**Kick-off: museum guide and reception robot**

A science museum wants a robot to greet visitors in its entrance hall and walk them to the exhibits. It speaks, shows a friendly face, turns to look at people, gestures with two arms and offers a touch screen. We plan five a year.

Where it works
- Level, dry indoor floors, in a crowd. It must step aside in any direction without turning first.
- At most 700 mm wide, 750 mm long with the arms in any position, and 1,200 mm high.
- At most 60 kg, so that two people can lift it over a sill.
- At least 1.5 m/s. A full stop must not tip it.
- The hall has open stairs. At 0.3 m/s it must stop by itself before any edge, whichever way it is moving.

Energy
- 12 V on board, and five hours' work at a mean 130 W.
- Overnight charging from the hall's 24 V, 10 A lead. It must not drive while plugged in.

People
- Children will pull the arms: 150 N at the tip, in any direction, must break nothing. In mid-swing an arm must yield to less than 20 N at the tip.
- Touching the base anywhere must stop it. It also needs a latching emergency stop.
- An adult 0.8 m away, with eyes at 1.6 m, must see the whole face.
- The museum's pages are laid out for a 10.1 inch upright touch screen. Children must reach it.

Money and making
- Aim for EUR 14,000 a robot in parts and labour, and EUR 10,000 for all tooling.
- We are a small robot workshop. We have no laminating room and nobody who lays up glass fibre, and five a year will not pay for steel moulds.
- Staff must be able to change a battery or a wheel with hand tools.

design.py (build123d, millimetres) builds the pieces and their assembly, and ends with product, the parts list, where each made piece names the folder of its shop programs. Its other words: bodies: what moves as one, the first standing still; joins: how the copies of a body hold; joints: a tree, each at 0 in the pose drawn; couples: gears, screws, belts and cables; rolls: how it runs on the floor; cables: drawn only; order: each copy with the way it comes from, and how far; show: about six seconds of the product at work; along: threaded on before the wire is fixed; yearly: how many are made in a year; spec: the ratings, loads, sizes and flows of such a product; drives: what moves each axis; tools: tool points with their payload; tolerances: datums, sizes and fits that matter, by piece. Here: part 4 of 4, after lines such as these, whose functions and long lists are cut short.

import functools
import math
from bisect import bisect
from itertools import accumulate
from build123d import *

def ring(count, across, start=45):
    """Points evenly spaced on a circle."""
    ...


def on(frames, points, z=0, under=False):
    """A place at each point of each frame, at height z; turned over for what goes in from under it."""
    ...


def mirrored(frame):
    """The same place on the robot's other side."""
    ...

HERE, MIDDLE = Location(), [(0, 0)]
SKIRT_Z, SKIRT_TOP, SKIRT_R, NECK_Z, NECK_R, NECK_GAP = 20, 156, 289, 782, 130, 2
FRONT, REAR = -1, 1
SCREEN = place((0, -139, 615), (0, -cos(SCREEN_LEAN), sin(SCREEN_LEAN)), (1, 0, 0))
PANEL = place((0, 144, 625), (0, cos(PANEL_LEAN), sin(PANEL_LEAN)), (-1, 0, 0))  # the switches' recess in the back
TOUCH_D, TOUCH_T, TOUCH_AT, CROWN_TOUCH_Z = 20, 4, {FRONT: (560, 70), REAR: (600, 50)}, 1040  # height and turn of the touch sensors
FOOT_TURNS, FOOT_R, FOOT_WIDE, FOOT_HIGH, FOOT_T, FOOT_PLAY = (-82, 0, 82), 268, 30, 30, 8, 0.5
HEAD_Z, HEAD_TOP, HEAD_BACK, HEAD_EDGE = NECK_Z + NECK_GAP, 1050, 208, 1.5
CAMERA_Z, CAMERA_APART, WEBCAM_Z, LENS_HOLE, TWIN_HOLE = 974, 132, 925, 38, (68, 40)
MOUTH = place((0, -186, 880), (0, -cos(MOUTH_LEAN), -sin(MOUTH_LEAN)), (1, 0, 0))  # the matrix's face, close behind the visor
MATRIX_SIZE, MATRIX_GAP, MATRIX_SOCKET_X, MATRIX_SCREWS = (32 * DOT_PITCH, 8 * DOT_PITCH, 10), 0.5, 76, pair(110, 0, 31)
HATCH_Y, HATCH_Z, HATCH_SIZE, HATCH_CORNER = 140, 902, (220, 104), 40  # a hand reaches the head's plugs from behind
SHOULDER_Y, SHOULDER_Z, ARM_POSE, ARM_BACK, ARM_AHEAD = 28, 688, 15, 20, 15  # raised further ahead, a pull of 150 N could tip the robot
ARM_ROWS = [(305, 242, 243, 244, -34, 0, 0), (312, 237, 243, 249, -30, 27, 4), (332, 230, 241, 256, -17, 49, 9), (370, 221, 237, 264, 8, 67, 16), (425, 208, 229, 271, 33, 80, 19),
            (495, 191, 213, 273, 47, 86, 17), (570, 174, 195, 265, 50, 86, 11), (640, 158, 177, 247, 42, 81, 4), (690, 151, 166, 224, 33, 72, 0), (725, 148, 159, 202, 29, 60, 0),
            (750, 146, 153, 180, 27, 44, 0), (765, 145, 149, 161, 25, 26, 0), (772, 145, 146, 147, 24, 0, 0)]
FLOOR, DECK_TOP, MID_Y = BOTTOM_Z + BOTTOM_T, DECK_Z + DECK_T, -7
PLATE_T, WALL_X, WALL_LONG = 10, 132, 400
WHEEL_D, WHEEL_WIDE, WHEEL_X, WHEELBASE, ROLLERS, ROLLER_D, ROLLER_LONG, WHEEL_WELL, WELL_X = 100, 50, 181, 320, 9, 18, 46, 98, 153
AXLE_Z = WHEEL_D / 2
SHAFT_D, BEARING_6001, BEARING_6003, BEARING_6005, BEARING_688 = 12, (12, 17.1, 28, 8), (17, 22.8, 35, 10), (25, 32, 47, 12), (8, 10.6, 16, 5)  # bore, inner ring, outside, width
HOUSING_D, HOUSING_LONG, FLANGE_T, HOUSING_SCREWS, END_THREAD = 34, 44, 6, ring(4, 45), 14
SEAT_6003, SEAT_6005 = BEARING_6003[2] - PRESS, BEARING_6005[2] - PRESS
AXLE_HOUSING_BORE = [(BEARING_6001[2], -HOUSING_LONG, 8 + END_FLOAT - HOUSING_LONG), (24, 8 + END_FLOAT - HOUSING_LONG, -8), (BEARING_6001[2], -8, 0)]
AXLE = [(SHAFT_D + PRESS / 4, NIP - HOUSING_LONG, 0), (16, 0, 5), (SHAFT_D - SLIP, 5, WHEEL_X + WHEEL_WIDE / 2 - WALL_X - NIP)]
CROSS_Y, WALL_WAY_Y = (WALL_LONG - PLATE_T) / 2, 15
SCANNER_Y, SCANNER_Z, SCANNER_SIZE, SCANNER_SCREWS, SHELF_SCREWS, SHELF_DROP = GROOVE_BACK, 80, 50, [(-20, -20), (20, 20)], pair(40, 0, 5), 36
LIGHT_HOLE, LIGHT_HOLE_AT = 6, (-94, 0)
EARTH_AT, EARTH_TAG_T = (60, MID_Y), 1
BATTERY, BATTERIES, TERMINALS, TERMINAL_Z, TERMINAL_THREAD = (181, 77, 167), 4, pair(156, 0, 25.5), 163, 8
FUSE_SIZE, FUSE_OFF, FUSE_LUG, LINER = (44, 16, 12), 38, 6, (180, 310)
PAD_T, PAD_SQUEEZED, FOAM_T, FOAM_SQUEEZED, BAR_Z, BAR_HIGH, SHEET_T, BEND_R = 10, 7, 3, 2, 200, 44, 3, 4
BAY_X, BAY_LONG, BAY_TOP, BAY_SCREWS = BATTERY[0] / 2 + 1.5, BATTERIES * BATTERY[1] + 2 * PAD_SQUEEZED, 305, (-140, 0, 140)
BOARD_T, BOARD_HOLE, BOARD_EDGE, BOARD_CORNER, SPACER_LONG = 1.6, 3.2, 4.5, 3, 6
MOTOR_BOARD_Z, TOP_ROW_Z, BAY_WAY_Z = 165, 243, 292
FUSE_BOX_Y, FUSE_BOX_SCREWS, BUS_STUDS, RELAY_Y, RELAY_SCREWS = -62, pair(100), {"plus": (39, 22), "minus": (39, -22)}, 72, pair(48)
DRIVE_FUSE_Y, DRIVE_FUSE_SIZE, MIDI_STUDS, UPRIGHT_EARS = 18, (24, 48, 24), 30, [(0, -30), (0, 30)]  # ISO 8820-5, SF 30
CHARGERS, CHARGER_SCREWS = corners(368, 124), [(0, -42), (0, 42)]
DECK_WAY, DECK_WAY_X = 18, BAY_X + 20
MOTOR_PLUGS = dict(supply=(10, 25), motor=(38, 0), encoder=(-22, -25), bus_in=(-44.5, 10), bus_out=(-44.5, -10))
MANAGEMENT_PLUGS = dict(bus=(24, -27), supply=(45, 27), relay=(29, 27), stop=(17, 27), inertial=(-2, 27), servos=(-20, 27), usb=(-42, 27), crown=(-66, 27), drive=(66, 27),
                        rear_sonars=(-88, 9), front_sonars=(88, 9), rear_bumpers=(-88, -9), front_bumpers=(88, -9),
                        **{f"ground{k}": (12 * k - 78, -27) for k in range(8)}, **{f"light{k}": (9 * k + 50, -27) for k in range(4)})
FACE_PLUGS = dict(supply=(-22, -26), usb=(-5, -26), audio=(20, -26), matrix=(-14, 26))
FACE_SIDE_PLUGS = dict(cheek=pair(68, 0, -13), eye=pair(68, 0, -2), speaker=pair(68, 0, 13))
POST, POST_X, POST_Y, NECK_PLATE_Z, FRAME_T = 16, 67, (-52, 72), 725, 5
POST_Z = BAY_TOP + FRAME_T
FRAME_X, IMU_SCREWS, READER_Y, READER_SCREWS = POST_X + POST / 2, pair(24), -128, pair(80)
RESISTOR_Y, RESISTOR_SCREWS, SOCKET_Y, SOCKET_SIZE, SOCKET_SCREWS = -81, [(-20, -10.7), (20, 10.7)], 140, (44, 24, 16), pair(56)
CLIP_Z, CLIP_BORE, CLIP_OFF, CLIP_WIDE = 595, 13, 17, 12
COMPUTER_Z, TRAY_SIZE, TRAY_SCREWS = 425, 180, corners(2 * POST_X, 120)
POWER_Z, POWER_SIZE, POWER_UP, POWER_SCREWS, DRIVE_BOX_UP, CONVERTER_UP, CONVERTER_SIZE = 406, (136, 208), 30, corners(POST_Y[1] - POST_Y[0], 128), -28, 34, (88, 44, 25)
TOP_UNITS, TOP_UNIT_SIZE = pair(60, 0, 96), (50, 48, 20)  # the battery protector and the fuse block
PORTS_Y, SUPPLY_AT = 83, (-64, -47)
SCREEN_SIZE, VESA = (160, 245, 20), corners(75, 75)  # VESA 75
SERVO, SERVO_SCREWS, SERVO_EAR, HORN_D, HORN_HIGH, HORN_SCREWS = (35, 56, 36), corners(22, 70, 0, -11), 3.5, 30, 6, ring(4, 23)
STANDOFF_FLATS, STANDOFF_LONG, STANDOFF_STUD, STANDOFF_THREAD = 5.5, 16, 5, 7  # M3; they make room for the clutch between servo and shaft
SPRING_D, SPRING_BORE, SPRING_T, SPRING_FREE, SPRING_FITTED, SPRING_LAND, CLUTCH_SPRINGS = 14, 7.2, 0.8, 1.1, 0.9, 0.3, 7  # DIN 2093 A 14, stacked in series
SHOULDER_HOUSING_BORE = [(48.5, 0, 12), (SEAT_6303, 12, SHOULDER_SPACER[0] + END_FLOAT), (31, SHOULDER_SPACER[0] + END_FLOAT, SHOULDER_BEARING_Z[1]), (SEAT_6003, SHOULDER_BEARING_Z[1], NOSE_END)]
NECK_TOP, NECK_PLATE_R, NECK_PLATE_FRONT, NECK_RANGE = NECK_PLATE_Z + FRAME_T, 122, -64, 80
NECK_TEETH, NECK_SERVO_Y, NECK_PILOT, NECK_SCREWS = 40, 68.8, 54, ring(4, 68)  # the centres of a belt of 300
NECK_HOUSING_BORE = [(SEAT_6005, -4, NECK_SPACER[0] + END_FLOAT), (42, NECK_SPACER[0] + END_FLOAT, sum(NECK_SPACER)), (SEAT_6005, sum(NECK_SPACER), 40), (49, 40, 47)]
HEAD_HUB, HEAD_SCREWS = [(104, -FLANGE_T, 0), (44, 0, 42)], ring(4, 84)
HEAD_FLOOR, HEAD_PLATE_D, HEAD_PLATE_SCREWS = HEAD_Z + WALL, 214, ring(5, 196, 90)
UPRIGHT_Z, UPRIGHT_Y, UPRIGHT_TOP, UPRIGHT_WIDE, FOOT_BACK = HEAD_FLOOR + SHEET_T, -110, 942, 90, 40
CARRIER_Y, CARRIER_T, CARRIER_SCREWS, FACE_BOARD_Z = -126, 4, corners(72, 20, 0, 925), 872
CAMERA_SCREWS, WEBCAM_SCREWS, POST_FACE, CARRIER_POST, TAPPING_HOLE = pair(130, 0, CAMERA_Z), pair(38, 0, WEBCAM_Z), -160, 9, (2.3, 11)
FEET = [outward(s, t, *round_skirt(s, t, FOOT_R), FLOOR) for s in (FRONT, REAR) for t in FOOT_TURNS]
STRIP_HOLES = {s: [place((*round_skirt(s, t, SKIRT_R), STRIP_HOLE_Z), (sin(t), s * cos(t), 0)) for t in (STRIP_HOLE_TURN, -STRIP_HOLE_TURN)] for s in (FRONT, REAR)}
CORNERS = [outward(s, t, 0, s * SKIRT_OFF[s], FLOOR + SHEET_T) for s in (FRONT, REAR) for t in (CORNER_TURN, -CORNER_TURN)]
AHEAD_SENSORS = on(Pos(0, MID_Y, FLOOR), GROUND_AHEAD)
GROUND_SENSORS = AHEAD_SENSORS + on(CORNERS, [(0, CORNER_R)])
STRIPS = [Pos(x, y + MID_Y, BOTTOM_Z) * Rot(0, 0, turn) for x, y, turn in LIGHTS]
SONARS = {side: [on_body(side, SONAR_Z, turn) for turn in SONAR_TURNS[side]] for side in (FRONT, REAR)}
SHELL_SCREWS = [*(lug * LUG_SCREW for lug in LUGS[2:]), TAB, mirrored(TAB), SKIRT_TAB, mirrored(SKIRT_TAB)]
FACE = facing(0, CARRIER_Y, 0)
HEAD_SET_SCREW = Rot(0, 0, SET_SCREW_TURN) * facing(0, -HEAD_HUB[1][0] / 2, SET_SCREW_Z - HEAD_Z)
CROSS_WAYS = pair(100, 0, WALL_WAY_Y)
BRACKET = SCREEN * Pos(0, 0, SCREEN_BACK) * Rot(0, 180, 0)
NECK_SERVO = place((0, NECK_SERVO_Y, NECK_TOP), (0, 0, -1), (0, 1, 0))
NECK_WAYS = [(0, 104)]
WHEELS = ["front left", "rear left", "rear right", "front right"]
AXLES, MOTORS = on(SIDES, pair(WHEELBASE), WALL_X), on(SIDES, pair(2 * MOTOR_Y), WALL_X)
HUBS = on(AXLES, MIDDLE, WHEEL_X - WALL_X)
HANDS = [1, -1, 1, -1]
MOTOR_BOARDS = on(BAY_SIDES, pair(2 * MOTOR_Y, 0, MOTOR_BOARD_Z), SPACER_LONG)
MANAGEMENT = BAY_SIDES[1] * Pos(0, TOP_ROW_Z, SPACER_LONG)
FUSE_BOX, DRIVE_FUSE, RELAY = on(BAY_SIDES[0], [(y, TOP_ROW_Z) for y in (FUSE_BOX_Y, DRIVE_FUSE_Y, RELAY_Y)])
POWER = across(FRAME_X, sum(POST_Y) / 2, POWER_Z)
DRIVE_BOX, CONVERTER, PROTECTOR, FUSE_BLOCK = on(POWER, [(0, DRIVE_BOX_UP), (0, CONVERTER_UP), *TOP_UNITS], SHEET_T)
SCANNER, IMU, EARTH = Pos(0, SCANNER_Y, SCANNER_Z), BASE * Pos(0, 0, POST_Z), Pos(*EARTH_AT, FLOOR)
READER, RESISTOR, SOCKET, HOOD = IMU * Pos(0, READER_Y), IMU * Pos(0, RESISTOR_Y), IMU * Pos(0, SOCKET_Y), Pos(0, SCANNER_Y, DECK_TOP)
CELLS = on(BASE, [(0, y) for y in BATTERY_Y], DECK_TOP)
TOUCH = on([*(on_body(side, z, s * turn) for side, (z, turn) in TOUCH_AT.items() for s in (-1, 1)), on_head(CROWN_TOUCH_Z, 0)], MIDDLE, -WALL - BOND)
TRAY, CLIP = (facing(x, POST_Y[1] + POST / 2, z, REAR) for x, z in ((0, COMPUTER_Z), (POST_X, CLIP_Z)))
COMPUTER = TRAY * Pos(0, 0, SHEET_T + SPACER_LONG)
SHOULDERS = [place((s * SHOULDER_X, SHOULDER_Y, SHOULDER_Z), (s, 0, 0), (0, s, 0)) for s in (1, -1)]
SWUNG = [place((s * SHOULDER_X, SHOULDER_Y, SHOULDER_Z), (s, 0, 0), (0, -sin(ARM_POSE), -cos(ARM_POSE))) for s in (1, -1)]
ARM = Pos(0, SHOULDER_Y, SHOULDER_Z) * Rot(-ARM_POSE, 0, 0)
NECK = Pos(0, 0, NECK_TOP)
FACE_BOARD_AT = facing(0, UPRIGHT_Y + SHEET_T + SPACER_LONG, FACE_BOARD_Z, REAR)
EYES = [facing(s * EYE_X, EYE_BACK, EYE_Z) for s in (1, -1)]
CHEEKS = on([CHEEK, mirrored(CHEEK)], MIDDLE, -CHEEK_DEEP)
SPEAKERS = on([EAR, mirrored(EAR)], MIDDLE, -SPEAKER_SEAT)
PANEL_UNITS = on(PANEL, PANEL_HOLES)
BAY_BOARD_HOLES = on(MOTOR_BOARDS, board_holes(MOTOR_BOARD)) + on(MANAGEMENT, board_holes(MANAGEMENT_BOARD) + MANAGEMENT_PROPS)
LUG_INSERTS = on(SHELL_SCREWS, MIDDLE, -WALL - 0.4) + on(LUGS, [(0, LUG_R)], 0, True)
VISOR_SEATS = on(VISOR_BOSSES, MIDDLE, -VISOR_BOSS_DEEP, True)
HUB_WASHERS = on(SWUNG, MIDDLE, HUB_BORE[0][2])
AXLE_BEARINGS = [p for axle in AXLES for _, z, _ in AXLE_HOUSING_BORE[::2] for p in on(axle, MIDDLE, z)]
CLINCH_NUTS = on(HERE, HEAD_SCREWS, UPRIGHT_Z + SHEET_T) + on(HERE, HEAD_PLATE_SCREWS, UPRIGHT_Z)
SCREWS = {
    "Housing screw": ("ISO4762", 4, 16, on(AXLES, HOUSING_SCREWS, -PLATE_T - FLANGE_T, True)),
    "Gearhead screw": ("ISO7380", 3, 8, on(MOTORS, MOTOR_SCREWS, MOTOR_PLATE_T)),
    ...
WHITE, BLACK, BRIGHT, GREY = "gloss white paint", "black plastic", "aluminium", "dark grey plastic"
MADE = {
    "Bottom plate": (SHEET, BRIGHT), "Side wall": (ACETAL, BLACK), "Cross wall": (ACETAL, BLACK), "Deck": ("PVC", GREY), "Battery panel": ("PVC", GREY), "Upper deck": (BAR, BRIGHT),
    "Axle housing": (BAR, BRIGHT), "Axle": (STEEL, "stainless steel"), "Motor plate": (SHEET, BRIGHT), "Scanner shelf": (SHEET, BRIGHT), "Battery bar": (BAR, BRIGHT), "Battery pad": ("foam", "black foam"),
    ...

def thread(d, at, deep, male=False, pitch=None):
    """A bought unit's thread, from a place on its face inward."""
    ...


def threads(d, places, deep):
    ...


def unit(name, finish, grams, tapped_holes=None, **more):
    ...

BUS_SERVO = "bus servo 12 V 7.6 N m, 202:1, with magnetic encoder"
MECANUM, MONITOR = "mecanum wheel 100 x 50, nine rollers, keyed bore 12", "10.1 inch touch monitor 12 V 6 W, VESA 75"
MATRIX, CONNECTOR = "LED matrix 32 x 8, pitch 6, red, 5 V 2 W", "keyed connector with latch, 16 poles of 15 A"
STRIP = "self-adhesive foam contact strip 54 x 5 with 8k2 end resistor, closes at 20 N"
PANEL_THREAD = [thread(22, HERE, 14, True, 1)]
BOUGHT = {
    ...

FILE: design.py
    "Board spacer": unit("spacer 6 x 3.2 x 6", "white plastic", 0.2, material="PA6"), "Bracket bush": unit("split cable bush for a hole of 22", BLACK, 0.7, material="PA6"),
    "Neck bush": unit("split cable bush for a hole of 19", BLACK, 0.6, material="PA6"), "Cable bush": unit("cable bush for a hole of 14", BLACK, 0.4, material="PA6"),
    "Light bush": unit("cable bush for a hole of 6", BLACK, 0.1, material="PA6"), "Cable clip": unit("P-clip for a bundle of 13", BLACK, 2, material="PA6"),
    "Earth tag": unit("crimp ring terminal M3", "tin", 0.8, material="copper"), "Shell socket": unit(CONNECTOR, BLACK, 25), "Shell plug": unit(CONNECTOR, GREY, 20),
    "Servo": unit(BUS_SERVO, BLACK, 130), "Servo horn": unit(BUS_SERVO, BRIGHT, 20, threads(3, on(HERE, HORN_SCREWS, HORN_HIGH), 8.5)),
    "Battery": unit("sealed lead battery 12 V 22 Ah", "#303236 plastic", 6000, threads(5, on(HERE, TERMINALS, TERMINAL_Z), TERMINAL_THREAD)), "Charger": unit("lead battery charger module, 24 V in, 12 V 3 A out", "black anodised aluminium", 160),
    "Fuse box": unit("fuse box with six blade fuses, plus and minus bus 100 A on studs M5, 12 V", BLACK, 150), "Stop relay": unit("changeover relay 12 V 80 A", BLACK, 60),

    "Drive fuse": unit("MIDI fuse holder with cover, studs M5, with fuse 60 A", BLACK, 40), "Fuse block": unit("fuse block with three blade fuses and minus bus, 12 V", BLACK, 50),
    "Battery protector": unit("low-voltage disconnect 12 V 20 A, off at 11 V, on at 12.5 V, 1 mA", BLACK, 70),
    "Converter": unit("DC-DC converter, 9 to 18 V in, 12 V 10 A out", "black anodised aluminium", 260),
    "Battery fuse": unit("terminal fuse holder, lug M5, with fuse 30 A", BLACK, 22), "Brake resistor": unit("wirewound resistor 0.33 ohm 50 W in an aluminium case", BRIGHT, 30),
    "Computer": unit("Mini-ITX computer with SSD, wireless card, fan and 12 V supply, 30 W", "#1e4030 plastic", 750),
    "Screen": unit(MONITOR, "black paint", 520, threads(4, on(HERE, VESA, 0, True), 8)), "Screen glass": unit(MONITOR, "#a98cf0 plastic", 160),
    "Laser scanner": unit("laser scanner 5 V 2.5 W, 5 m, USB", BLACK, 160, threads(3, on(HERE, SCANNER_SCREWS, 0, True), 7)), "Sonar": unit("ultrasonic range sensor 5 V, I2C", GREY, 5),
    "Ground sensor": unit("infrared distance sensor 5 V, 20 to 150 mm, 17 ms", BLACK, 4), "Inertial sensor": unit("inertial sensor module 5 V, I2C", BLACK, 5),
    "Bumper switch": unit(STRIP, "#3a3b3d rubber", 70, material="foam"), "Rear bumper switch": unit(STRIP, "#3a3b3d rubber", 68, material="foam"),
    "RFID reader": unit("RFID reader, USB 5 V 1 W", BLACK, 45), "Touch sensor": unit("self-adhesive capacitive touch sensor 5 V, I2C", "copper", 2),
    "Floor light": unit("self-adhesive LED strip 12 V 1.4 W, red", "#ff1e32 plastic", 4),
    "Stop button": unit("emergency stop button 22 mm, latching, normally closed", "#d01818 plastic", 55, PANEL_THREAD), "Main switch": unit("key switch 22 mm, 12 V 10 A", BLACK, 50, PANEL_THREAD),
    "Charging socket": unit("charging socket 22 mm, 24 V 10 A, with a break contact that the plug opens", BLACK, 25, PANEL_THREAD), "Panel nut": unit("lock nut M22 x 1", BLACK, 3, [thread(22, Pos(0, 0, 4), 4, False, 1)]),
    "Depth camera": unit("depth camera with microphones, USB 5 V 2.5 W", "#26262a plastic", 220, threads(3, on(HERE, [(x, 0) for x, _ in CAMERA_SCREWS], 0, True), 7)),
    "Webcam": unit("camera module, USB 5 V 1 W", "#26262a plastic", 35), "Mouth matrix": unit(MATRIX, BLACK, 70), "Mouth dots": unit(MATRIX, "#ff4a14 plastic", 10), "Speaker": unit("loudspeaker 40 mm, 8 ohm 2 W", BLACK, 30),
    **{name: {"bought": f"{standard} M{d}x{long}"} for name, (standard, d, long, _) in SCREWS.items()},
}


def named(name, *numbers):
    return [f"{name}-{k}" for k in numbers]


def share(name, k, each):
    """The k-th set (from 0) of so many copies."""
    return named(name, *range(k * each + 1, (k + 1) * each + 1))


def way(frame, sign=1):
    return [round(sign * v, 6) + 0 for v in Plane(frame).z_dir]


def put(names, direction, travel=40):
    return {"put": names, "from": list(direction), "travel": travel}


def put_along(name, places, numbers=None, sign=1, travel=25):
    """Steps that bring copies in along their own axes; those that come the same way go in together."""
    ways = {}
    for k in numbers or range(1, len(places) + 1):
        ways.setdefault(tuple(way(places[k - 1], sign)), []).append(f"{name}-{k}")
    return [put(names, direction, travel) for direction, names in ways.items()]


def drive_in(name, first=1, last=None):
    _, _, long, places = SCREWS[name]
    return put_along(name, places, range(first, (last or len(places)) + 1), travel=long + 2)


def group(name, first, *steps):
    return {"group": name, "steps": [{"put": first}, *steps]}


def bearing(k, name="Bearing"):
    return [f"{name} outer ring-{k}", f"{name} inner ring-{k}"]


def wheel_copies(k):
    return [f"{'Right' if HANDS[k] > 0 else 'Left'}-hand mecanum wheel-{k // 2 + 1}", *share("Mecanum roller", k, ROLLERS)]


ABOVE, BELOW, AHEAD, BEHIND = (0, 0, 1), (0, 0, -1), (0, -1, 0), (0, 1, 0)
ARMS = ["left", "right"]


def wheel_drive(k):
    n, out, inward = k + 1, way(AXLES[k]), way(AXLES[k], -1)
    return [
        group(f"axle {n}", [f"Axle housing-{n}"], put(bearing(2 * n), out), put([f"Axle-{n}"], out, 50), put([f"Axle spacer-{n}"], inward), put(bearing(2 * n - 1), inward), put([f"Shaft washer-{2 * n - 1}"], inward),
              *drive_in("Shaft screw, thread lock", 2 * n - 1, 2 * n - 1), put([f"Axle key-{n}"], Plane(AXLES[k]).x_dir, 10)),
        put([f"@axle {n}"], inward, 90), *drive_in("Housing screw", 4 * n - 3, 4 * n),
        put([f"Motor plate-{n}"], out), *drive_in("Motor plate screw", 4 * n - 3, 4 * n), put([f"Gearmotor-{n}", f"Gearmotor shaft-{n}"], inward, 50), *drive_in("Gearhead screw", 4 * n - 3, 4 * n),
        put([f"Motor pulley-{n}"], out), *drive_in("Pulley set screw", n, n), put([f"Axle pulley-{n}"], out, 80), {"put": [f"Wheel belt-{n}"], "in_place": "wound"},  # a closed belt, slipped over the flanges
    ]


def road_wheel(k):
    out = way(AXLES[k])
    return [put(wheel_copies(k), out, 130), put([f"Shaft washer-{2 * k + 2}"], out), *drive_in("Shaft screw, thread lock", 2 * k + 2, 2 * k + 2)]


def corner_sensor(k):
    n = len(AHEAD_SENSORS) + k
    return [group(f"corner sensor {k}", [f"Sensor bracket-{k}"], put([f"Ground sensor-{n}"], ABOVE), *drive_in("Sensor screw", 2 * n - 1, 2 * n)),
            {"put": [f"@corner sensor {k}"], "path": [[0, 0, 2], list(Plane(CORNERS[k - 1]).y_dir * 60)]}]


def shoulder(k):
    n, out, inward = k + 1, way(SHOULDERS[k]), way(SHOULDERS[k], -1)
    return [
        group(f"shoulder {n}", [f"Shoulder plate-{n}"], put(share("Servo standoff", k, 4), inward),
              group(f"servo {n}", [f"Servo-{n}", f"Servo horn-{n}"], put(share("Coupling bush", k, 4), out), *drive_in("Horn screw", 4 * n - 3, 4 * n)),
              put([f"@servo {n}"], inward), *drive_in("Servo screw", 4 * n - 3, 4 * n),
              group(f"shoulder shaft {n}", [f"Shoulder shaft-{n}"], put([f"Shoulder stop pin-{n}"], inward),
                    *(put([name], inward) for name in (f"Clutch lining-{n}", f"Slip hub-{n}", f"Keyed washer-{n}", *share("Clutch spring", k, CLUTCH_SPRINGS), f"Clutch washer-{n}")),
                    *drive_in("Clutch screw, thread lock", n, n)),  # no oil or grease on the friction faces; set with a torque wrench on the bench, before the thread lock cures
              put([f"@shoulder shaft {n}"], out),
              group(f"shoulder housing {n}", [f"Shoulder housing-{n}"], put(bearing(n, "Large shoulder bearing"), inward)), put([f"@shoulder housing {n}"], out, 100),
              put([f"Shoulder spacer-{n}"], out, 80), put(bearing(n, "Shoulder bearing"), out, 50), *drive_in("Shoulder screw", 4 * n - 3, 4 * n), put([f"Shoulder key-{n}"], Plane(SWUNG[k]).x_dir, 10)),
        put([f"@shoulder {n}"], out, 70), *drive_in("Shoulder plate screw", 4 * n - 3, 4 * n),
    ]


def with_inserts(piece, *numbers):
    return group(piece.lower(), [piece], *put_along("Lug insert", LUG_INSERTS, numbers))


def shell_fittings(side):
    first, touch, feet = (1, 1, 0) if side == FRONT else (len(SONARS[FRONT]) + 1, 3, 1)
    return [*put_along("Sonar", SONARS[FRONT] + SONARS[REAR], range(first, first + len(SONARS[side])), -1), *put_along("Touch sensor", TOUCH, (touch, touch + 1), -1),
            *(put([name], -Plane(foot).y_dir) for name, foot in zip(share("Shell foot", feet, len(FOOT_TURNS)), FEET[feet * len(FOOT_TURNS):]))]


def through_the_face(name, seat):
    """In by the face's opening, and outward onto its seat in the shell."""
    inward = Plane(seat).z_dir * -60
    return {"put": [name], "path": [list(inward), [-(seat.position + inward).X, 0, 0], [0, -260, 0]]}


COMPUTER_SPACERS, FACE_SPACERS = (named("Board spacer", *(len(BAY_BOARD_HOLES) + first + k for k in range(4))) for first in (1, 5))
TABS = ["Left seam tab-1", "Right seam tab-1", *named("Skirt tab", 1, 2)]
ORDER = [
    {"put": ["Bottom plate-1"]}, put(named("Light bush", 1, 2, 3, 4), ABOVE, 10), put(named("Floor light", 1, 2, 3, 4), BELOW, 10),
    *[step for k in (0, 1) for step in (group(f"{ARMS[k]} drives", [f"Side wall-{k + 1}"], *wheel_drive(2 * k), *wheel_drive(2 * k + 1)), put([f"@{ARMS[k]} drives"], ABOVE, 120))],
    put(named("Cross wall", 1, 2), ABOVE, 100), *drive_in("Bottom screw"),
    put(share("Ground sensor", 0, len(AHEAD_SENSORS)), ABOVE), *drive_in("Sensor screw", 1, 2 * len(AHEAD_SENSORS)),
    put(["Earth tag-1"], ABOVE), *drive_in("Earth screw"), put(["Scanner shelf-1"], AHEAD), *drive_in("Shelf screw"), put(["Laser scanner-1"], ABOVE), *drive_in("Scanner screw"),
    group("deck", ["Deck-1"], put(named("Battery panel", 1, 2), ABOVE), *drive_in("Panel screw")), put(["@deck"], ABOVE, 80), *drive_in("Deck screw"), put(["Scanner hood-1"], ABOVE), *drive_in("Hood screw"),
    *[step for k in range(len(WHEELS)) for step in road_wheel(k)], *[step for k in range(len(CORNERS)) for step in corner_sensor(k + 1)], *drive_in("Bracket screw"),
    *put_along("Board spacer", BAY_BOARD_HOLES), *put_along("Motor board", MOTOR_BOARDS), put(["Management board-1"], way(MANAGEMENT)), *drive_in("Board screw"),
    put(["Fuse box-1", "Drive fuse-1", "Stop relay-1"], way(FUSE_BOX)), *drive_in("Unit screw"), put(named("Charger", 1, 2, 3, 4), ABOVE), *drive_in("Charger screw"),
    group("tower", ["Upper deck-1"], put(named("Post", 1, 2, 3, 4), ABOVE), *drive_in("Post screw", 1, 4), put(["Inertial sensor-1", "RFID reader-1", "Brake resistor-1"], ABOVE),
          put(["Shell socket-1", "Shell plug-1"], ABOVE), *drive_in("Sensor screw", 2 * len(GROUND_SENSORS) + 1), put(["Deck liner-1"], BELOW)),
    put(["@tower"], ABOVE), *drive_in("Upper deck screw"),
    group("power", ["Power tray-1"], put(["Fuse box-2", "Converter-1", "Battery protector-1", "Fuse block-1"], way(POWER)), *drive_in("Tray unit screw")), put(["@power"], way(POWER)),
    put(["Computer tray-1", "Cable clip-1"], BEHIND), *drive_in("Slot screw", 5), put(COMPUTER_SPACERS, BEHIND), put(["Computer-1"], BEHIND), *drive_in("Short board screw", 1, 4),
    group("screen", ["Screen-1", "Screen glass-1"], put(["Screen gasket-1"], way(SCREEN)), put(["Screen bracket-1"], way(BRACKET)), *drive_in("Screen screw")), put(["@screen"], AHEAD, 60), *drive_in("Slot screw", 1, 4),
    *shoulder(0), *shoulder(1),
    group("neck", ["Neck plate-1"],
          group("neck bearings", ["Neck housing-1"], put(bearing(2, "Neck bearing"), ABOVE), put(["Neck shaft-1"], ABOVE, 90), put(["Neck spacer-1"], BELOW, 70), put(bearing(1, "Neck bearing"), BELOW, 50)),
          put(["@neck bearings"], ABOVE, 80), *drive_in("Flange screw"), put(["Neck pulley-1"], BELOW), put(["Neck nut-1"], BELOW), *drive_in("Pulley set screw", 5),
          put(["Neck bush-1"], BELOW), put(["Neck bush-2", "Cable bush-1"], ABOVE), put(["Servo-3", "Servo horn-3"], ABOVE), *drive_in("Servo screw", 9),
          group("servo pulley", ["Servo pulley-1"], put(["Pulley pin-1"], BELOW), put(bearing(1, "Pulley bearing"), BELOW)),  # pressed on the bench, with the anvil under the pin
          put(["@servo pulley"], BELOW), *drive_in("Servo pulley screw"), {"put": ["Neck belt-1"], "in_place": "wound"},  # a closed belt too
          put(named("Outrigger spacer", 1, 2), BELOW), put(["Outrigger-1"], BELOW), *drive_in("Outrigger screw"),
          *(with_inserts(f"Shell lug-{k}", k + 6, *([k - 2] if k > 2 else [])) for k in (1, 2, 3, 4)), *(put([f"@shell lug-{k}"], ABOVE) for k in (1, 2, 3, 4)), *drive_in("Lug screw")),
    put(["@neck"], ABOVE, 60), *drive_in("Post screw", 5),
    group("battery bar 1", ["Battery bar-1"], put(["Battery pad-1"], BEHIND)), put(["@battery bar 1"], AHEAD), *drive_in("Bar screw", 1, 4),
    *[step for k in range(1, BATTERIES + 1) for step in (group(f"battery {k}", [f"Battery-{k}"], put([f"Battery fuse-{k}"], ABOVE), *drive_in("Terminal screw", k, k)),
                                                        {"put": [f"@battery {k}"], "path": [[0, 0, 4], [0, 380, 0]]})],
    group("battery bar 2", ["Battery bar-2"], put(["Battery pad-2"], AHEAD)), put(["@battery bar 2"], BEHIND), *drive_in("Bar screw", 5),
    group("front", ["Front shell-1"], put(["Left scanner channel-1"], BEHIND, 330), put(["Right scanner channel-1"], BEHIND, 330), *shell_fittings(FRONT),
          put(named("Bumper switch", 1, 2), AHEAD, 330), put(["Front bumper band-1"], AHEAD, 330)),
    put(["@front"], AHEAD, 380),
    group("head", ["Head shell-1"], put(share("Rivet nut", 0, 4), BEHIND), {"put": ["Touch sensor-5"], "path": [way(TOUCH[4], -60), [0, -200, 0]]},
          *[step for k in (0, 1) for step in (group(f"speaker {k + 1}", [f"{ARMS[k].title()} speaker cup-1"], put([f"Speaker-{k + 1}"], way(SPEAKERS[k], -1))), through_the_face(f"@speaker {k + 1}", SPEAKERS[k]),
                                              group(f"cheek {k + 1}", [f"{ARMS[k].title()} cheek lens-1"], put([f"Cheek board-{k + 1}"], way(CHEEKS[k], -1))), through_the_face(f"@cheek {k + 1}", CHEEKS[k]))],
          group("head plate", ["Head plate-1"], put(named("Clinch nut", *range(5, 10)), ABOVE, 10)), {"put": ["@head plate"], "path": [[0, 0, HATCH_Z - UPRIGHT_Z + 1], [0, 300, 0]]}, *drive_in("Head plate screw"),
          group("head bracket", ["Head bracket-1"], put(share("Clinch nut", 0, 4), ABOVE, 10), put(["Bracket bush-1"], AHEAD), put(FACE_SPACERS, BEHIND), put(["Face board-1"], BEHIND), *drive_in("Short board screw", 5)),
          {"put": ["@head bracket"], "path": [[0, 0, 62], [0, -270, 0]]},
          group("head hub", ["Head hub-1"], put(["Head stop pin-1"], BELOW)), put(["@head hub"], BELOW, 60), *drive_in("Head screw"),
          group("carrier", ["Face carrier-1"], put(["Depth camera-1"], AHEAD), *drive_in("Camera screw")), {"put": ["@carrier"], "path": [[0, -2, 0], [0, 0, -6], [0, -130, 0]]}, *drive_in("Carrier screw"),
          {"put": ["Mouth matrix-1", "Mouth dots-1"], "path": [[0, -0.5, 0], list(Plane(MOUTH).y_dir * 36), [0, -70, 0]]}, put(named("Face screw", 1, 2), way(MOUTH), 70), put(["Webcam-1"], AHEAD, 70), put(named("Face screw", 3, 4), AHEAD, 70),
          group("mask", ["Visor mask-1"], *put_along("Visor insert", VISOR_SEATS), put(["Visor-1"], AHEAD, 80),
                *[step for k in (0, 1) for step in (group(f"eye {k + 1}", [f"{ARMS[k].title()} eye light guide-1"], put([f"Eye board-{k + 1}"], BEHIND)), put([f"@eye {k + 1}"], BEHIND, 70))]),
          put(["@mask"], AHEAD, 100), *(step for name in ("Visor pad", "Visor washer", "Visor screw") for step in put_along(name, VISOR_SEATS, travel=380))),  # by way of the hatch
    put(["@head"], ABOVE, 60), put(["Head set screw-1"], way(HEAD_SET_SCREW), 170), put(["Head cap-1"], BEHIND), *put_along("Head cap screw", SCREWS["Head cap screw"][3], travel=60),
    *put_along("Shoulder hub", SWUNG, travel=40), *put_along("Hub washer", HUB_WASHERS), *drive_in("Hub screw, thread lock"),
    group("back", ["Rear shell-1"], *shell_fittings(REAR), put(["Stop button-1", "Main switch-1", "Charging socket-1"], way(PANEL), 50), put(named("Panel nut", 1, 2, 3), way(PANEL, -1), 50),
          *[step for k, tab in enumerate(TABS, 3) for step in (with_inserts(tab, k), put([f"@{tab.lower()}"], way(SHELL_SCREWS[k - 1], -1)))], *drive_in("Shell screw", 3),
          put(["Left shoulder collar-1"], (1, 0, 0)), put(["Right shoulder collar-1"], (-1, 0, 0)), put(named("Rear bumper switch", 1, 2), BEHIND, 330), put(["Rear bumper band-1"], BEHIND, 330)),
    put(["@back"], BEHIND, 330), *drive_in("Shell screw", 1, 2),
    *[step for k, side in enumerate(ARMS, 1) for step in (group(f"{side} flipper", [f"{side.title()} arm-1"], *put_along("Arm sleeve", SCREWS["Arm screw"][3], (k,), travel=80)), put([f"@{side} flipper"], way(SHOULDERS[k - 1])))],
    *put_along("Arm screw", SCREWS["Arm screw"][3], travel=80),
]

BODIES = {
    "base": [],
    **{f"{name} wheel": [*wheel_copies(k), *(f"{piece}-{k + 1}" for piece in ("Axle", "Axle key", "Axle spacer", "Axle pulley")), *(c for piece in ("Bearing inner ring", "Shaft washer", "Shaft screw, thread lock") for c in share(piece, k, 2))] for k, name in enumerate(WHEELS)},
    **{f"{name} motor": [f"{piece}-{k + 1}" for piece in ("Gearmotor shaft", "Motor pulley", "Pulley set screw")] for k, name in enumerate(WHEELS)},
    **{f"{name} arm": [f"{name.title()} arm-1", *(f"{piece}-{k + 1}" for piece in ("Servo horn", "Shoulder shaft", "Shoulder stop pin", "Shoulder key", "Shoulder spacer", "Shoulder hub", "Arm sleeve", "Arm screw")), *share("Horn screw", k, 4), *share("Coupling bush", k, 4),
                       *(f"{piece}-{k + 1}" for piece in ("Clutch lining", "Slip hub", "Keyed washer", "Clutch washer", "Clutch screw, thread lock")), *share("Clutch spring", k, CLUTCH_SPRINGS),
                       f"Large shoulder bearing inner ring-{k + 1}", f"Shoulder bearing inner ring-{k + 1}", f"Hub washer-{k + 1}", f"Hub screw, thread lock-{k + 1}"] for k, name in enumerate(ARMS)},
    "neck servo": ["Servo horn-3", "Servo pulley-1", "Pulley pin-1", "Pulley bearing inner ring-1", *share("Servo pulley screw", 0, 4)],
    "head": [*(f"{piece}-1" for piece in ("Head shell", "Head cap", "Visor", "Visor mask", "Mouth dots", "Mouth matrix", "Head hub", "Head stop pin", "Head plate", "Head bracket", "Face board", "Face carrier", "Depth camera", "Webcam",
                                         "Neck shaft", "Neck spacer", "Neck pulley", "Neck nut", "Head set screw", "Bracket bush")),
             *(f"{side} {piece}-1" for side in ("Left", "Right") for piece in ("eye light guide", "cheek lens", "speaker cup")),
             *(c for piece in ("Eye board", "Cheek board", "Speaker", "Neck bearing inner ring", "Neck bush", "Camera screw", "Visor insert", "Visor pad", "Visor washer", "Visor screw") for c in named(piece, 1, 2)),
             *share("Clinch nut", 0, len(CLINCH_NUTS)), *share("Head plate screw", 0, len(HEAD_PLATE_SCREWS)),
             *(c for piece in ("Head screw", "Head cap screw", "Rivet nut", "Carrier screw", "Face screw") for c in share(piece, 0, 4)), *FACE_SPACERS, *share("Short board screw", 1, 4), "Pulley set screw-5", "Touch sensor-5"],
}

JOINS = [
    *([f"Bearing outer ring-{k + 1}", f"Axle housing-{k // 2 + 1}", "press"] for k in range(len(AXLE_BEARINGS))),
    *([f"{name} outer ring-{k}", f"Shoulder housing-{k}", "press"] for name in ("Large shoulder bearing", "Shoulder bearing") for k in (1, 2)),
    *([f"Bearing inner ring-{k + 1}", f"Axle-{k // 2 + 1}", "press"] for k in range(len(AXLE_BEARINGS))),  # those of shoulders and neck slide on, and are clamped with their spacers
    *([f"Neck bearing outer ring-{k}", "Neck housing-1", "press"] for k in (1, 2)), ["Pulley pin-1", "Servo pulley-1", "press"],
    ["Pulley bearing outer ring-1", "Outrigger-1", "glue"],  # anaerobic retaining compound of medium strength: it sets with the ring unloaded, and lets go for service
    ["Pulley bearing inner ring-1", "Pulley pin-1", "press"], *([f"Shoulder stop pin-{k}", f"Shoulder shaft-{k}", "press"] for k in (1, 2)), ["Head stop pin-1", "Head hub-1", "press"],
    *([bush, f"Slip hub-{k + 1}", "press"] for k in (0, 1) for bush in share("Coupling bush", k, 4)),  # a push fit in rubber, which slides as the shaft is drawn home
    *([f"Clutch lining-{k}", f"Shoulder shaft-{k}", "glue"] for k in (1, 2)),  # epoxy, on the degreased flange
    *([f"Lug insert-{k}", seat, "press"] for k, seat in enumerate([*named("Shell lug", 3, 4), *TABS, *named("Shell lug", 1, 2, 3, 4)], 1)),  # knurled, and melted in
    *([insert, "Visor mask-1", "press"] for insert in named("Visor insert", 1, 2)), *([f"Arm sleeve-{k}", f"{side.title()} arm-1", "press"] for k, side in enumerate(ARMS, 1)),
    *([f"Clinch nut-{k + 1}", "Head bracket-1" if k < len(HEAD_SCREWS) else "Head plate-1", "press"] for k in range(len(CLINCH_NUTS))), *([nut, "Head shell-1", "crimp"] for nut in share("Rivet nut", 0, 4)),
    *([f"Neck bush-{k}", "Neck shaft-1", "press"] for k in (1, 2)), ["Bracket bush-1", "Head bracket-1", "press"], ["Cable bush-1", "Neck plate-1", "glue"], ["Deck liner-1", "Upper deck-1", "glue"],
    *([f"Battery-{k}", "Deck-1", "rests"] for k in range(1, BATTERIES + 1)), *([f"Battery pad-{k}", f"Battery bar-{k}", "glue"] for k in (1, 2)),
    *([c, "Bottom plate-1", "glue"] for c in share("Floor light", 0, 4) + share("Light bush", 0, 4)), ["Screen gasket-1", "Screen-1", "glue"],
    *([c, "Front shell-1", "glue"] for c in ["Left scanner channel-1", "Right scanner channel-1", *TABS, *named("Bumper switch", 1, 2), *named("Shell foot", 1, 2, 3), *named("Shell lug", 1, 2),
                                             *named("Sonar", *range(1, 6)), *named("Touch sensor", 1, 2)]),
    *([c, "Rear shell-1", "glue"] for c in ["Left shoulder collar-1", "Right shoulder collar-1", *named("Rear bumper switch", 1, 2), *named("Shell foot", 4, 5, 6), *named("Sonar", *range(6, 13)), *named("Touch sensor", 3, 4)]),
    *([f"{end} bumper band-1", f"{strip}-{k}", "glue"] for end, strip in (("Front", "Bumper switch"), ("Rear", "Rear bumper switch")) for k in (1, 2)),
    ["Touch sensor-5", "Head shell-1", "glue"], ["Visor-1", "Visor mask-1", "glue"],
    *([f"{side} {piece}-1", other, "glue"] for k, side in enumerate(("Left", "Right"), 1) for piece, others in (("eye light guide", ("Visor mask-1", f"Eye board-{k}")), ("cheek lens", ("Head shell-1", f"Cheek board-{k}")), ("speaker cup", ("Head shell-1", f"Speaker-{k}"))) for other in others),
]


def cable(d, colour, *route):
    """A cable along corner points, bent round each at 3.5 diameters. A body's name among them says what carries those that follow."""
    body, points = "base", []
    for item in route:
        if isinstance(item, str):
            body = item
        else:
            points.append((body, Vector(item)))
    legs = [q - p for (_, p), (_, q) in zip(points, points[1:])]
    room = [leg.length * (0.95 if k in (0, len(legs) - 1) else 0.48) for k, leg in enumerate(legs)]
    through = [(*points[0], legs[0])]
    for k, (body, corner) in enumerate(points[1:-1]):
        back = min(3.5 * d * math.tan(math.radians(max(legs[k].get_angle(legs[k + 1]), 10)) / 2), room[k], room[k + 1])
        through += [(body, corner - legs[k].normalized() * back, legs[k]), (body, corner + legs[k + 1].normalized() * back, legs[k + 1])]
    through.append((*points[-1], legs[-1]))
    return {"d": d, "finish": f"{colour} rubber", "through": [[body, [round(v, 1) for v in p], [round(v, 3) for v in leg.normalized()]] for body, p, leg in through]}


def via(frame, *points):
    return [(frame * Pos(*p)).position for p in points]


def out_of(frame, at, face=BOARD_T, clear=34):
    """From a plug or terminal straight out, along the frame's z."""
    return via(frame, (*at, face), (*at, face + clear))


def into(*plug):
    return out_of(*plug)[::-1]


def fused(k, row=-1, clear=30, box=FUSE_BOX):
    """A terminal of a fuse box. In the first, the batteries' row is the upper one."""
    return out_of(box, (10 * k - 40, 20 * row), 22, clear)


def minus(k, clear=36, box=FUSE_BOX):
    """A terminal of its minus bus, between the fuses."""
    return out_of(box, (14 * k - 42, 0), 22, clear)


def stud(pole, clear, box=FUSE_BOX):
    """The bolted end of a fuse box's bus."""
    return out_of(box, BUS_STUDS[pole], 34, clear)


def bolted(v, clear):
    """A stud of the drive fuse: the upper (1) or the lower."""
    return out_of(DRIVE_FUSE, (0, v * MIDI_STUDS / 2), DRIVE_FUSE_SIZE[2], clear)


def converted(k):
    """A terminal of the converter: plus and minus of its input, then of its output."""
    return out_of(CONVERTER, (20 * k - 30, -14), CONVERTER_SIZE[2], 24)


def terminal(frame, u, v, clear=28):
    """Of the battery protector or the fuse block."""
    return out_of(frame, (14 * u, 17 * v), TOP_UNIT_SIZE[2], clear)


def relayed(u, v, clear=24):
    return out_of(RELAY, (9 * u, 9 * v), 38, clear)


def managed(plug, pin=0):
    u, v = MANAGEMENT_PLUGS[plug]
    return out_of(MANAGEMENT, (u + 2 * pin, v))


OVER_Z, TOWER_Z, WELL_Z = POST_Z + 11, 545, 92  # cables cross on the upper deck, over the computer's tray, and above the motors


def over(y, start=1):
    """Across the upper deck, from the left side (1) or the right."""
    return [(start * 140, y, OVER_Z), (-start * 140, y, OVER_Z)]


def climb(side, x, y, top):
    """From one side of the battery bay up between the posts."""
    return [(side * 140, y, OVER_Z), (x, y, OVER_Z), (x, y, top)]


def port(x):
    return via(COMPUTER, (-x, TOWER_Z - COMPUTER_Z, 16), (-x, PORTS_Y, 16))


WAYS, LOOP_X, LOOP_Y, LOOP_Z = 8, 70, 185, (160, 350)


def socket_lead(k, side):
    """From the k-th way of the rear shell's socket, out to one side of the battery bay."""
    x, y, z = 4 * (k - (WAYS - 1) / 2), -SOCKET_SIZE[1] / 2, SOCKET_SIZE[2] / 2
    return via(SOCKET, (x, y, z), (x, y - 22, z), (side * 140, y - 22, z))


def plug_lead(k):
    """From the same way of its plug, round a loop that lets the shell be drawn back until a hand reaches the plug."""
    start, = via(SOCKET, (4 * (k - (WAYS - 1) / 2), SOCKET_SIZE[1], SOCKET_SIZE[2] / 2))
    return [start, (start.X, LOOP_Y, start.Z), (start.X, LOOP_Y, LOOP_Z[0]), *((start.X + LOOP_X, LOOP_Y, z) for z in LOOP_Z)]


def panel_lead(k, d, colour, frame, u, deep, v=0):
    """From the plug up past the computer to the back of a panel unit."""
    end = into(frame, (u, v), -deep, -22)
    return cable(d, colour, *plug_lead(k), (50 + 2 * k, 150, 480), (40, 125, TOWER_Z), (30, end[0].Y, end[0].Z - 25), *end)


def bumper_lead(frame):
    """From a contact strip through the skirt, and up past the deck's edge."""
    start, inside = out_of(frame, (0, 0), 0, -45)
    return [start, inside, (inside.X, inside.Y, SKIRT_TOP)]


def floor_cable(k, plug, start):
    """From the bottom plate through the nearest wall's hole, and up through the deck to the management board."""
    lane = Vector(k % 4 - 1.5, k // 4 - 1.5, (k + k // 4) % 4 - 1.5) * 2.2
    x, y, z = start[-1].X, start[-1].Y, AXLE_Z + WALL_WAY_Y
    if abs(x) > WHEEL_X:
        way_in = [(x, (y + MID_Y) / 2, z), (math.copysign(WHEEL_X, x), MID_Y, z), (-DECK_WAY_X, MID_Y, z)]
    else:
        u = math.copysign(CROSS_WAYS[1][0], x)
        way_in = [*((u, MID_Y + math.copysign(v, y), h) for v, h in ((CROSS_Y + 28, z), (CROSS_Y - 28, z), (CROSS_Y - 75, WELL_Z), (0, WELL_Z))), (-DECK_WAY_X, MID_Y, WELL_Z)]
    return cable(2, "grey", *start, *(Vector(p) + lane for p in way_in + [(-DECK_WAY_X, MID_Y, MOTOR_BOARD_Z + 15)]), *managed(plug)[::-1])


def motor_cables(board):
    """Power and encoder leads, each on its own side of the deck's hole."""
    up, down = DECK_TOP + 5 - MOTOR_BOARD_Z, WELL_Z - 4 - MOTOR_BOARD_Z
    way_z, axis = DECK_WAY_X - BAY_X - PLATE_T - SPACER_LONG, AXLE_Z - MOTOR_BOARD_Z
    return [cable(d, colour, *out_of(board, MOTOR_PLUGS[plug], BOARD_T, 28), *via(board, (u, up + 8, 28), (u, up, way_z), (u, down, way_z), (u, down, z), (u, axis + top, z)))
            for d, colour, plug, u, z, top in ((5, "red", "motor", 3, -78, 17), (3, "grey", "encoder", -4, -95, 26))]


def battery_cables(k):
    """Screwed to the battery at the bench, the plus through its fuse, and pushed onto the fuse box's tabs."""
    (x, y), level = TERMINALS[0], BAY_WAY_Z - DECK_TOP
    end = TERMINALS[1][0] - FUSE_OFF - FUSE_SIZE[0] / 2
    return [cable(4, "red", *via(CELLS[k], (end, y, level - 2), (end - 26, y, level - 2), (end - 26, -2.5, level), (156, -2.5, level)), *fused(2 * k, 1)[::-1]),
            cable(4, "black", *via(CELLS[k], (x, y, TERMINAL_Z), (x, y, level + 2), (x + 28, 2.5, level + 2), (156, 2.5, level + 2)), *fused(2 * k + 1, 1)[::-1])]


def charger_cables(side, k):
    """24 V from the socket through both chargers of a side, and their outputs to the fuse box's lower row."""
    (x, ahead), (_, behind), z = (side * CHARGERS[2][0], MID_Y + CHARGERS[2][1]), (0, MID_Y + CHARGERS[3][1]), DECK_TOP + 14
    runs = [panel_lead(k, 5, "black", PANEL_UNITS[2], -4 * side, 26), cable(5, "black", *socket_lead(k, side), (x, behind + 60, TOP_ROW_Z), (x, behind + 60, z), (x, behind + 36, z)),
            cable(5, "black", (x, behind - 36, z), (x, ahead + 36, z))]
    for j, y in enumerate((ahead, behind)):
        runs.append(cable(4, "red", (x + side * 25, y, z), (x + side * 42, y, z), (x + side * 42, y, BAR_Z - 15), *(over(-108 + 6 * j, -1) if side < 0 else []), *fused(j + 1 - side, -1, 44)[::-1]))
    return runs


def sonar_cables(frames):
    ends = [out_of(frame, (0, 0), -15, -25) for frame in frames]
    return [cable(3, "grey", *a, *b[::-1]) for a, b in zip(ends, ends[1:])]


def neck_cable(k, d, colour, start, end):
    """Through the clip on a post, then up the hollow neck shaft; it twists over the free length between them."""
    x, y = (ring(5, CLIP_BORE - 4) + MIDDLE)[k]
    held = via(Pos(x, y) * CLIP, *((CLIP_OFF, v, (CLIP_BORE + SHEET_T) / 2) for v in (-26, 22)))
    return cable(d, colour, *start, *held, (x, y, NECK_PLATE_Z - 75), "head", (x, y, HEAD_Z + 28), (x, y, end[0].Z), *end)


def face_leads(plug, frame, *end):
    """A pair of leads from the face board."""
    return [cable(1.5, colour, "head", *out_of(FACE_BOARD_AT, (plug[0], plug[1] + s)), *into(frame, (s, 0), *end)) for colour, s in (("red", 1.25), ("black", -1.25))]


TOUCH_LEADS = [out_of(frame, (0, 0), -TOUCH_T, -25) for frame in TOUCH]
SERVO_BACK, BESIDE_X, ABOVE_TRAY_Z, BEHIND_LOOP = FRAME_X - STANDOFF_LONG - SERVO[2], 130, 552, (0, LOOP_Y + 25, LOOP_Z[1])
SERVO_RISER_X, SERVO_SUPPLY_Y = SERVO_BACK - 13, SHOULDER_Y + 15
PLUS, RETURN = ([into(board * Pos(u, 0), MOTOR_PLUGS["supply"], BOARD_T + 12, 44) for board in MOTOR_BOARDS] for u in (-2.5, 2.5))
BUS_IN, BUS_OUT = ([out_of(board, MOTOR_PLUGS[plug], BOARD_T, 26) for board in MOTOR_BOARDS] for plug in ("bus_in", "bus_out"))

FLOOR_LEADS = ([(f"ground{k}", via(frame, (0, 0, 14), (0, 0, 34))) for k, frame in enumerate(GROUND_SENSORS)]
               + [(f"light{k}", out_of(frame, LIGHT_HOLE_AT, 0, 55)) for k, frame in enumerate(STRIPS)])

# Supply rails
#   Charge, 24 V 8 A: charging socket > shell plug > four chargers > a fuse each, 5 A, in the first fuse box > the batteries.
#   Battery, 12 V 88 Ah: all four in parallel, each through its own fuse of 30 A, on the first fuse box's plus bus. Its minus bus is bonded to the bottom plate.
#   Drive, 12 V 48 A peak: the plus bus's stud > bolted fuse, 60 A > stop relay, 80 A > second fuse box (10 mm2, and so is the return) > four motor boards (10 A each, fuses of 15 A, 2.5 mm2) and the servos (7.5 A).
#   Electronics, 12 V 7 A: fuse, 10 A > shell plug > main switch > battery protector > management board, which measures the batteries, and converter > fuse block > computer (5 A), screen (2 A), face board (3 A).
#   The computer is warned at 11.5 V, and shuts down. At 11 V the protector cuts this rail, and with the relay's coil the drive rail too, until the batteries are charged.
#   Logic, 5 V 1 A: a converter on the management board for its sensors, and one on the face board for matrix and amplifier.
# Drivers and inputs
#   Wheel motors and encoders: one motor board each (H-bridge, counter), through the deck's outer holes. The bus cable keeps their logic and gate drivers alive when the drive rail is off.
#   Servos, with their own drivers and encoders: data from the management board, chained up the tower. Their current is limited, so that arms and head give way to a hand.
#   A harder push on a flipper slips its clutch. The shoulder servos turn without end: at each start, and after being forced, each runs its arm slowly to the rear stop at its current limit, and takes its zero there.
#   Stop button: normally closed, in series with the stop relay's coil and the management board's switch, so it cuts all seven drives. So does the main switch.
#   The charging socket's break contact lies in the same loop: no drive has power while the charging lead is plugged in.
#   The management board also opens that loop, without its controller, when a contact strip is pressed or the current through the strip's end resistor fails.
#   The management board reads the drive rail through a fuse of 1 A, and so finds a welded contact; the button also drops the bus cable's RUN line, which stops the bridges.
#   The dropped relay lays the drive rail on the brake resistor, which takes the first of the speed; each bridge then shorts its motor to a standstill. For level floors: there is no holding brake.
#   Four contact strips, eight ground sensors (which stop it in time from 0.3 m/s, if it brakes within 31 ms), floor lights: management board; the last two through the deck's right middle hole.
#   The motor boards hold it to 0.2 m/s, unless the scanner's map, with the stairs marked in it by hand, shows none within stopping distance plus the robot's error of place.
#   I2C, through a switch on the management board, in four branches: motor boards; front sonars and touch sensors; rear ones; inertial sensor and the crown's touch sensor.
#   Scanner, screen, cameras, RFID reader, management and face boards: the computer's ports. Eyes, cheeks, mouth, speakers: face board.
#   On the motor, management and face boards, plugs are alike in series and pin count only where their pin-out is the same, so a swapped lead does no harm.
# A unit with one cable has its plus, minus and signals as cores of that cable
CABLES = [
    *(c for k in range(BATTERIES) for c in battery_cables(k)), *charger_cables(1, 7), *charger_cables(-1, 3),
    cable(3, "black", *via(EARTH, (18, 0, 2.5), (DECK_WAY_X - EARTH_AT[0], -4, 2.5)), (DECK_WAY_X, MID_Y - 4, BAR_Z - 20), *minus(6)[::-1]),
    cable(7, "red", *stud("plus", 30), *bolted(1, 40)[::-1]), cable(7, "red", *bolted(-1, 42), *relayed(-1, -1, 28)[::-1]), cable(7, "red", *relayed(1, 1, 34), *stud("plus", 44, DRIVE_BOX)[::-1]),
    cable(7, "black", *stud("minus", 50), *stud("minus", 40, DRIVE_BOX)[::-1]),
    *(cable(3.5, "red", *fused(k, -1, 44, DRIVE_BOX), *(over(10 * k - 30) if k > 1 else []), *PLUS[k]) for k in range(4)),
    *(cable(3.5, "black", *minus(k, 50, DRIVE_BOX), *(over(10 * k - 26) if k > 1 else []), *RETURN[k]) for k in range(4)),
    cable(3.5, "red", *relayed(0, 0), *via(RESISTOR, (140, 0, 8), (35, 0, 8))), cable(3.5, "black", *via(RESISTOR, (-35, 0, 8), (-60, 0, 8), (-60, 23, 8), (150, 23, 8)), *minus(0)[::-1]),
    *(c for board in MOTOR_BOARDS for c in motor_cables(board)),
    cable(3.5, "grey", *managed("bus"), *BUS_IN[3][::-1]), cable(3.5, "grey", *BUS_OUT[3], *BUS_IN[2][::-1]), cable(3.5, "grey", *BUS_OUT[2], *over(56, -1), *BUS_IN[1][::-1]), cable(3.5, "grey", *BUS_OUT[1], *BUS_IN[0][::-1]),
    cable(3, "grey", *managed("relay"), *over(-20, -1), *relayed(0, 1)[::-1]), cable(2, "red", *fused(5, -1, 44, DRIVE_BOX), *over(20), *managed("drive")[::-1]),
    *(cable(1.5, "yellow", *managed("stop", k - 0.5), *socket_lead(k, -1)[::-1]) for k in (0, 1)), panel_lead(0, 2, "yellow", PANEL_UNITS[0], -4, 42),
    cable(2, "yellow", *out_of(PANEL_UNITS[0], (4, 0), -42, -12), *into(PANEL_UNITS[2], (0, 6), -26, -28)), panel_lead(1, 2, "yellow", PANEL_UNITS[2], 0, 26, -6),
    cable(4, "red", *fused(4, -1, 64), *socket_lead(5, 1)[::-1]), panel_lead(5, 4, "red", PANEL_UNITS[1], 4, 38), panel_lead(6, 4, "red", PANEL_UNITS[1], -4, 38),
    cable(4, "red", *socket_lead(6, 1), *terminal(PROTECTOR, 1, -1, 40)[::-1]), cable(4, "red", *terminal(PROTECTOR, -1, -1), *converted(0)[::-1]),
    cable(4, "black", *minus(6, 36, DRIVE_BOX), *converted(1)[::-1]), cable(2, "black", *converted(1), *terminal(PROTECTOR, 0, -1)[::-1]),
    *(cable(4, colour, *converted(k), *terminal(FUSE_BLOCK, u, -1)[::-1]) for colour, k, u in (("red", 2, -1), ("black", 3, 0))),
    cable(4, "red", *converted(0), (BESIDE_X + 20, -36, POWER_Z - 30), *over(-36), *managed("supply")[::-1]),
    cable(5, "red", *terminal(FUSE_BLOCK, 1, 1, 32), *via(COMPUTER, (-BESIDE_X, SUPPLY_AT[1] - 44, 16), (SUPPLY_AT[0], SUPPLY_AT[1] - 44, 16), (*SUPPLY_AT, 16))),
    *(floor_cable(k, *lead) for k, lead in enumerate(FLOOR_LEADS)),
    cable(2, "grey", *bumper_lead(STRIP_HOLES[FRONT][0]), *over(-72), *managed("front_bumpers", 1)[::-1]), cable(2, "grey", *bumper_lead(STRIP_HOLES[FRONT][1]), *managed("front_bumpers", -1)[::-1]),
    *(cable(2, "grey", *bumper_lead(frame), (s * BESIDE_X, LOOP_Y + 15, TOP_ROW_Z), BEHIND_LOOP, *plug_lead(2)[::-1]) for s, frame in zip((1, -1), STRIP_HOLES[REAR])),
    cable(3, "grey", *socket_lead(2, -1), *managed("rear_bumpers")[::-1]), cable(3, "grey", *socket_lead(4, -1), *managed("rear_sonars")[::-1]),
    cable(3, "grey", *plug_lead(4), BEHIND_LOOP, *into(SONARS[REAR][3], (0, 0), -15, -25)), cable(3, "grey", *managed("front_sonars"), *into(SONARS[FRONT][0], (0, 0), -15, -25)),
    *sonar_cables(SONARS[FRONT]), *sonar_cables(SONARS[REAR]),
    *(cable(2.5, "grey", *out_of(sonar, (0, 0), -15, -25), *lead[::-1]) for sonar, lead in zip(SONARS[FRONT][::4] + SONARS[REAR][1::4], TOUCH_LEADS)),
    neck_cable(5, 2.5, "grey", [*managed("crown"), *climb(-1, -10, 50, TOWER_Z - 10), (30, 88, TOWER_Z - 10)], TOUCH_LEADS[4][::-1]),
    cable(4, "black", *out_of(READER, (0, 0), 16, 24), (-44, -10, POST_Z + 40), (-44, -10, TOWER_Z), (-44, 50, TOWER_Z), *port(-60)),
    cable(3, "grey", *managed("inertial"), (-140, MID_Y + 12, OVER_Z + 8), (0, MID_Y, OVER_Z + 14), (0, MID_Y, POST_Z + 6)),
    cable(4, "black", *managed("usb"), *climb(-1, -50, 32, TOWER_Z), *port(-50)),
    cable(4, "black", *via(SCANNER, (SCANNER_SIZE / 2, 0, 12), (46, 0, 12)), *((46, MID_Y - CROSS_Y + v, AXLE_Z + WALL_WAY_Y + 2) for v in (-28, 28)), (46, MID_Y - 120, WELL_Z + 7), (46, MID_Y, WELL_Z + 7),
          (DECK_WAY_X, MID_Y + 4, WELL_Z + 7), (DECK_WAY_X, MID_Y + 4, MOTOR_BOARD_Z), (140, MID_Y + 4, BAR_Z), (140, MID_Y + 4, BAY_WAY_Z), (DECK_WAY_X, 14, OVER_Z), (50, 14, OVER_Z), (50, 14, TOWER_Z), *port(50)),
    *(cable(d, "black", *out_of(BRACKET, (u, 0), 0, 70), *port(x)) for d, u, x in ((6, -9, 36), (4, 9, -36))),
    cable(4, "red", *terminal(FUSE_BLOCK, -1, 1, 32), (BESIDE_X, 10, ABOVE_TRAY_Z), (0, -20, ABOVE_TRAY_Z), *into(BRACKET, (0, -9), 0, 60)),
    *(cable(3, colour, *start, (BESIDE_X + 8, SHOULDER_Y + v, ABOVE_TRAY_Z), (SERVO_RISER_X, SHOULDER_Y + v, ABOVE_TRAY_Z), (SERVO_RISER_X, SERVO_SUPPLY_Y + v, 668), (SERVO_BACK, SERVO_SUPPLY_Y + v, 668))
      for colour, start, v in (("red", fused(7, 1, 40, DRIVE_BOX), 0), ("black", minus(5, 40, DRIVE_BOX), -4))),
    cable(3, "grey", *managed("servos"), *climb(-1, -SERVO_RISER_X, SHOULDER_Y - 6, 668), (-SERVO_BACK, SHOULDER_Y - 6, 668)),
    cable(4, "grey", (SERVO_BACK, SHOULDER_Y, 684), (-SERVO_BACK, SHOULDER_Y, 684)),
    cable(4, "grey", *((x, y, 692) for x, y in ((-SERVO_BACK, SHOULDER_Y + 10), (-10, SHOULDER_Y + 10), NECK_WAYS[0])), (*NECK_WAYS[0], NECK_TOP + 26), (0, NECK_SERVO_Y + SERVO[0] / 2, NECK_TOP + 26)),
    neck_cable(2, 4, "red", [*terminal(FUSE_BLOCK, 0, 1, 32), *((x, y, ABOVE_TRAY_Z) for x, y in ((BESIDE_X, 40), (30, 40), (30, 88)))], into(FACE_BOARD_AT, FACE_PLUGS["supply"], BOARD_T, 50)),
    neck_cable(0, 4, "black", port(20)[::-1], into(FACE_BOARD_AT, FACE_PLUGS["usb"], BOARD_T, 50)),
    neck_cable(1, 3, "black", port(-20)[::-1], into(FACE_BOARD_AT, FACE_PLUGS["audio"], BOARD_T, 50)),
    neck_cable(3, 4, "black", port(-7)[::-1], into(FACE, (0, CAMERA_Z), 0, -60)),
    neck_cable(4, 4, "black", port(7)[::-1], into(FACE, (0, WEBCAM_Z), CARRIER_Y - POST_FACE, -90)),
    *(cable(d, colour, "head", *out_of(FACE_BOARD_AT * Pos(u, 0), FACE_PLUGS["matrix"]), *into(MOUTH, (MATRIX_SOCKET_X - u, 0), -MATRIX_SIZE[2], -110)) for d, colour, u in ((1.5, "red", -5), (1.5, "black", -2.5), (3, "grey", 2.5))),
    *(c for name, frames, face in (("eye", EYES, 0), ("cheek", CHEEKS, 0), ("speaker", SPEAKERS, -17)) for k in (0, 1) for c in face_leads(FACE_SIDE_PLUGS[name][k], frames[k], face, -24)),
]


def hinge(name, moves, frame, axis, **more):
    return {"name": name, "type": "hinge", "on": "base", "moves": moves, "at": list(frame.position), "axis": list(axis), **more}


ARM_TIP = ARM * Pos(ARM_ROWS[1][2], ARM_ROWS[1][4] - SHOULDER_Y, ARM_ROWS[1][0] - SHOULDER_Z)
product = {
    "name": "Museum guide robot on a mecanum base",
    "yearly": 5,
    "pieces": {**{name: {"folder": name.lower().replace(" ", "_"), "material": material, "finish": finish} for name, (material, finish) in MADE.items()}, **BOUGHT},
    "bodies": BODIES,
    "joins": JOINS,
    "joints": [
        *(hinge(f"{name} wheel", f"{name} wheel", HUBS[k], (1, 0, 0)) for k, name in enumerate(WHEELS)),
        *(hinge(f"{name} motor", f"{name} motor", MOTORS[k], (1, 0, 0)) for k, name in enumerate(WHEELS)),
        *(hinge(f"{name} shoulder", f"{name} arm", SHOULDERS[k], (-1, 0, 0), range=[-ARM_BACK - ARM_POSE, ARM_AHEAD - ARM_POSE]) for k, name in enumerate(ARMS)),
        hinge("head pan", "head", NECK, ABOVE, range=[-NECK_RANGE, NECK_RANGE]), hinge("neck servo", "neck servo", NECK_SERVO, ABOVE),
    ],
    "couples": [
        *({"follows": f"{name} motor", "drive": f"{name} wheel", "between": [f"Motor pulley-{k}", f"Axle pulley-{k}"], "belt": f"Wheel belt-{k}"} for k, name in enumerate(WHEELS, 1)),
        {"follows": "neck servo", "drive": "head pan", "between": ["Servo pulley-1", "Neck pulley-1"], "belt": "Neck belt-1"},
    ],
    "drives": [
        *({"joint": f"{name} wheel", "by": [f"Gearmotor-{k}", f"Gearmotor shaft-{k}"], "rated": 0.8, "peak": 2, "speed": 2400} for k, name in enumerate(WHEELS, 1)),
        *({"joint": f"{name} shoulder", "by": [f"Servo-{k}", f"Servo horn-{k}"], "rated": 1.5, "peak": 2.8, "speed": 60} for k, name in enumerate(ARMS, 1)),  # the servo's current limit sets the peak
        {"joint": "head pan", "by": ["Servo-3", "Servo horn-3"], "rated": 2, "peak": 7, "speed": 90},
    ],
    "tools": [{"on": f"{side} arm-1", "at": list(tip.position), "payload_kg": 0} for side, tip in (("Left", ARM_TIP), ("Right", mirrored(ARM_TIP)))],
    "rolls": {"along": list(AHEAD), "wheels": [[f"{name} wheel", *wheel_copies(k)[1:]] for k, name in enumerate(WHEELS)]},  # it also drives sideways and turns on the spot
    "tolerances": {  # bearing seats: JS7 of the bearings' sizes at the wheels, N7 at shoulders and neck; k6 on the axles
        **{name: {"features": [{"at": [d / 2, 0, (z0 + z1) / 2], "size": "JS7"} for d, z0, z1 in bore if d in (BEARING_6001[2], SEAT_6003, SEAT_6005)]}
           for name, bore in (("Axle housing", AXLE_HOUSING_BORE), ("Shoulder housing", SHOULDER_HOUSING_BORE), ("Neck housing", NECK_HOUSING_BORE))},
        "Axle": {"features": [{"at": [AXLE[0][0] / 2, 0, -HOUSING_LONG / 2], "size": "js6"}]},
    },
    "cables": CABLES,
    "order": ORDER,
    "show": [
        {"light": True, "move": {"roll": 500}, "seconds": 1.5},
        {"move": {"head pan": 50, "left shoulder": 0, "right shoulder": -30}, "seconds": 1.3},
        {"move": {"head pan": -50, "left shoulder": -30, "right shoulder": 0}, "seconds": 1.6},
        {"move": {"head pan": 0, "left shoulder": -30, "right shoulder": -30}, "seconds": 1},
        {"move": {"roll": 0, "left shoulder": 0, "right shoulder": 0}, "seconds": 1.5},
    ],
    "spec": {"size": [601, 658, HEAD_TOP], "grams": 51000, "volts": 12, "watts": 130, "run_hours": 5},
}
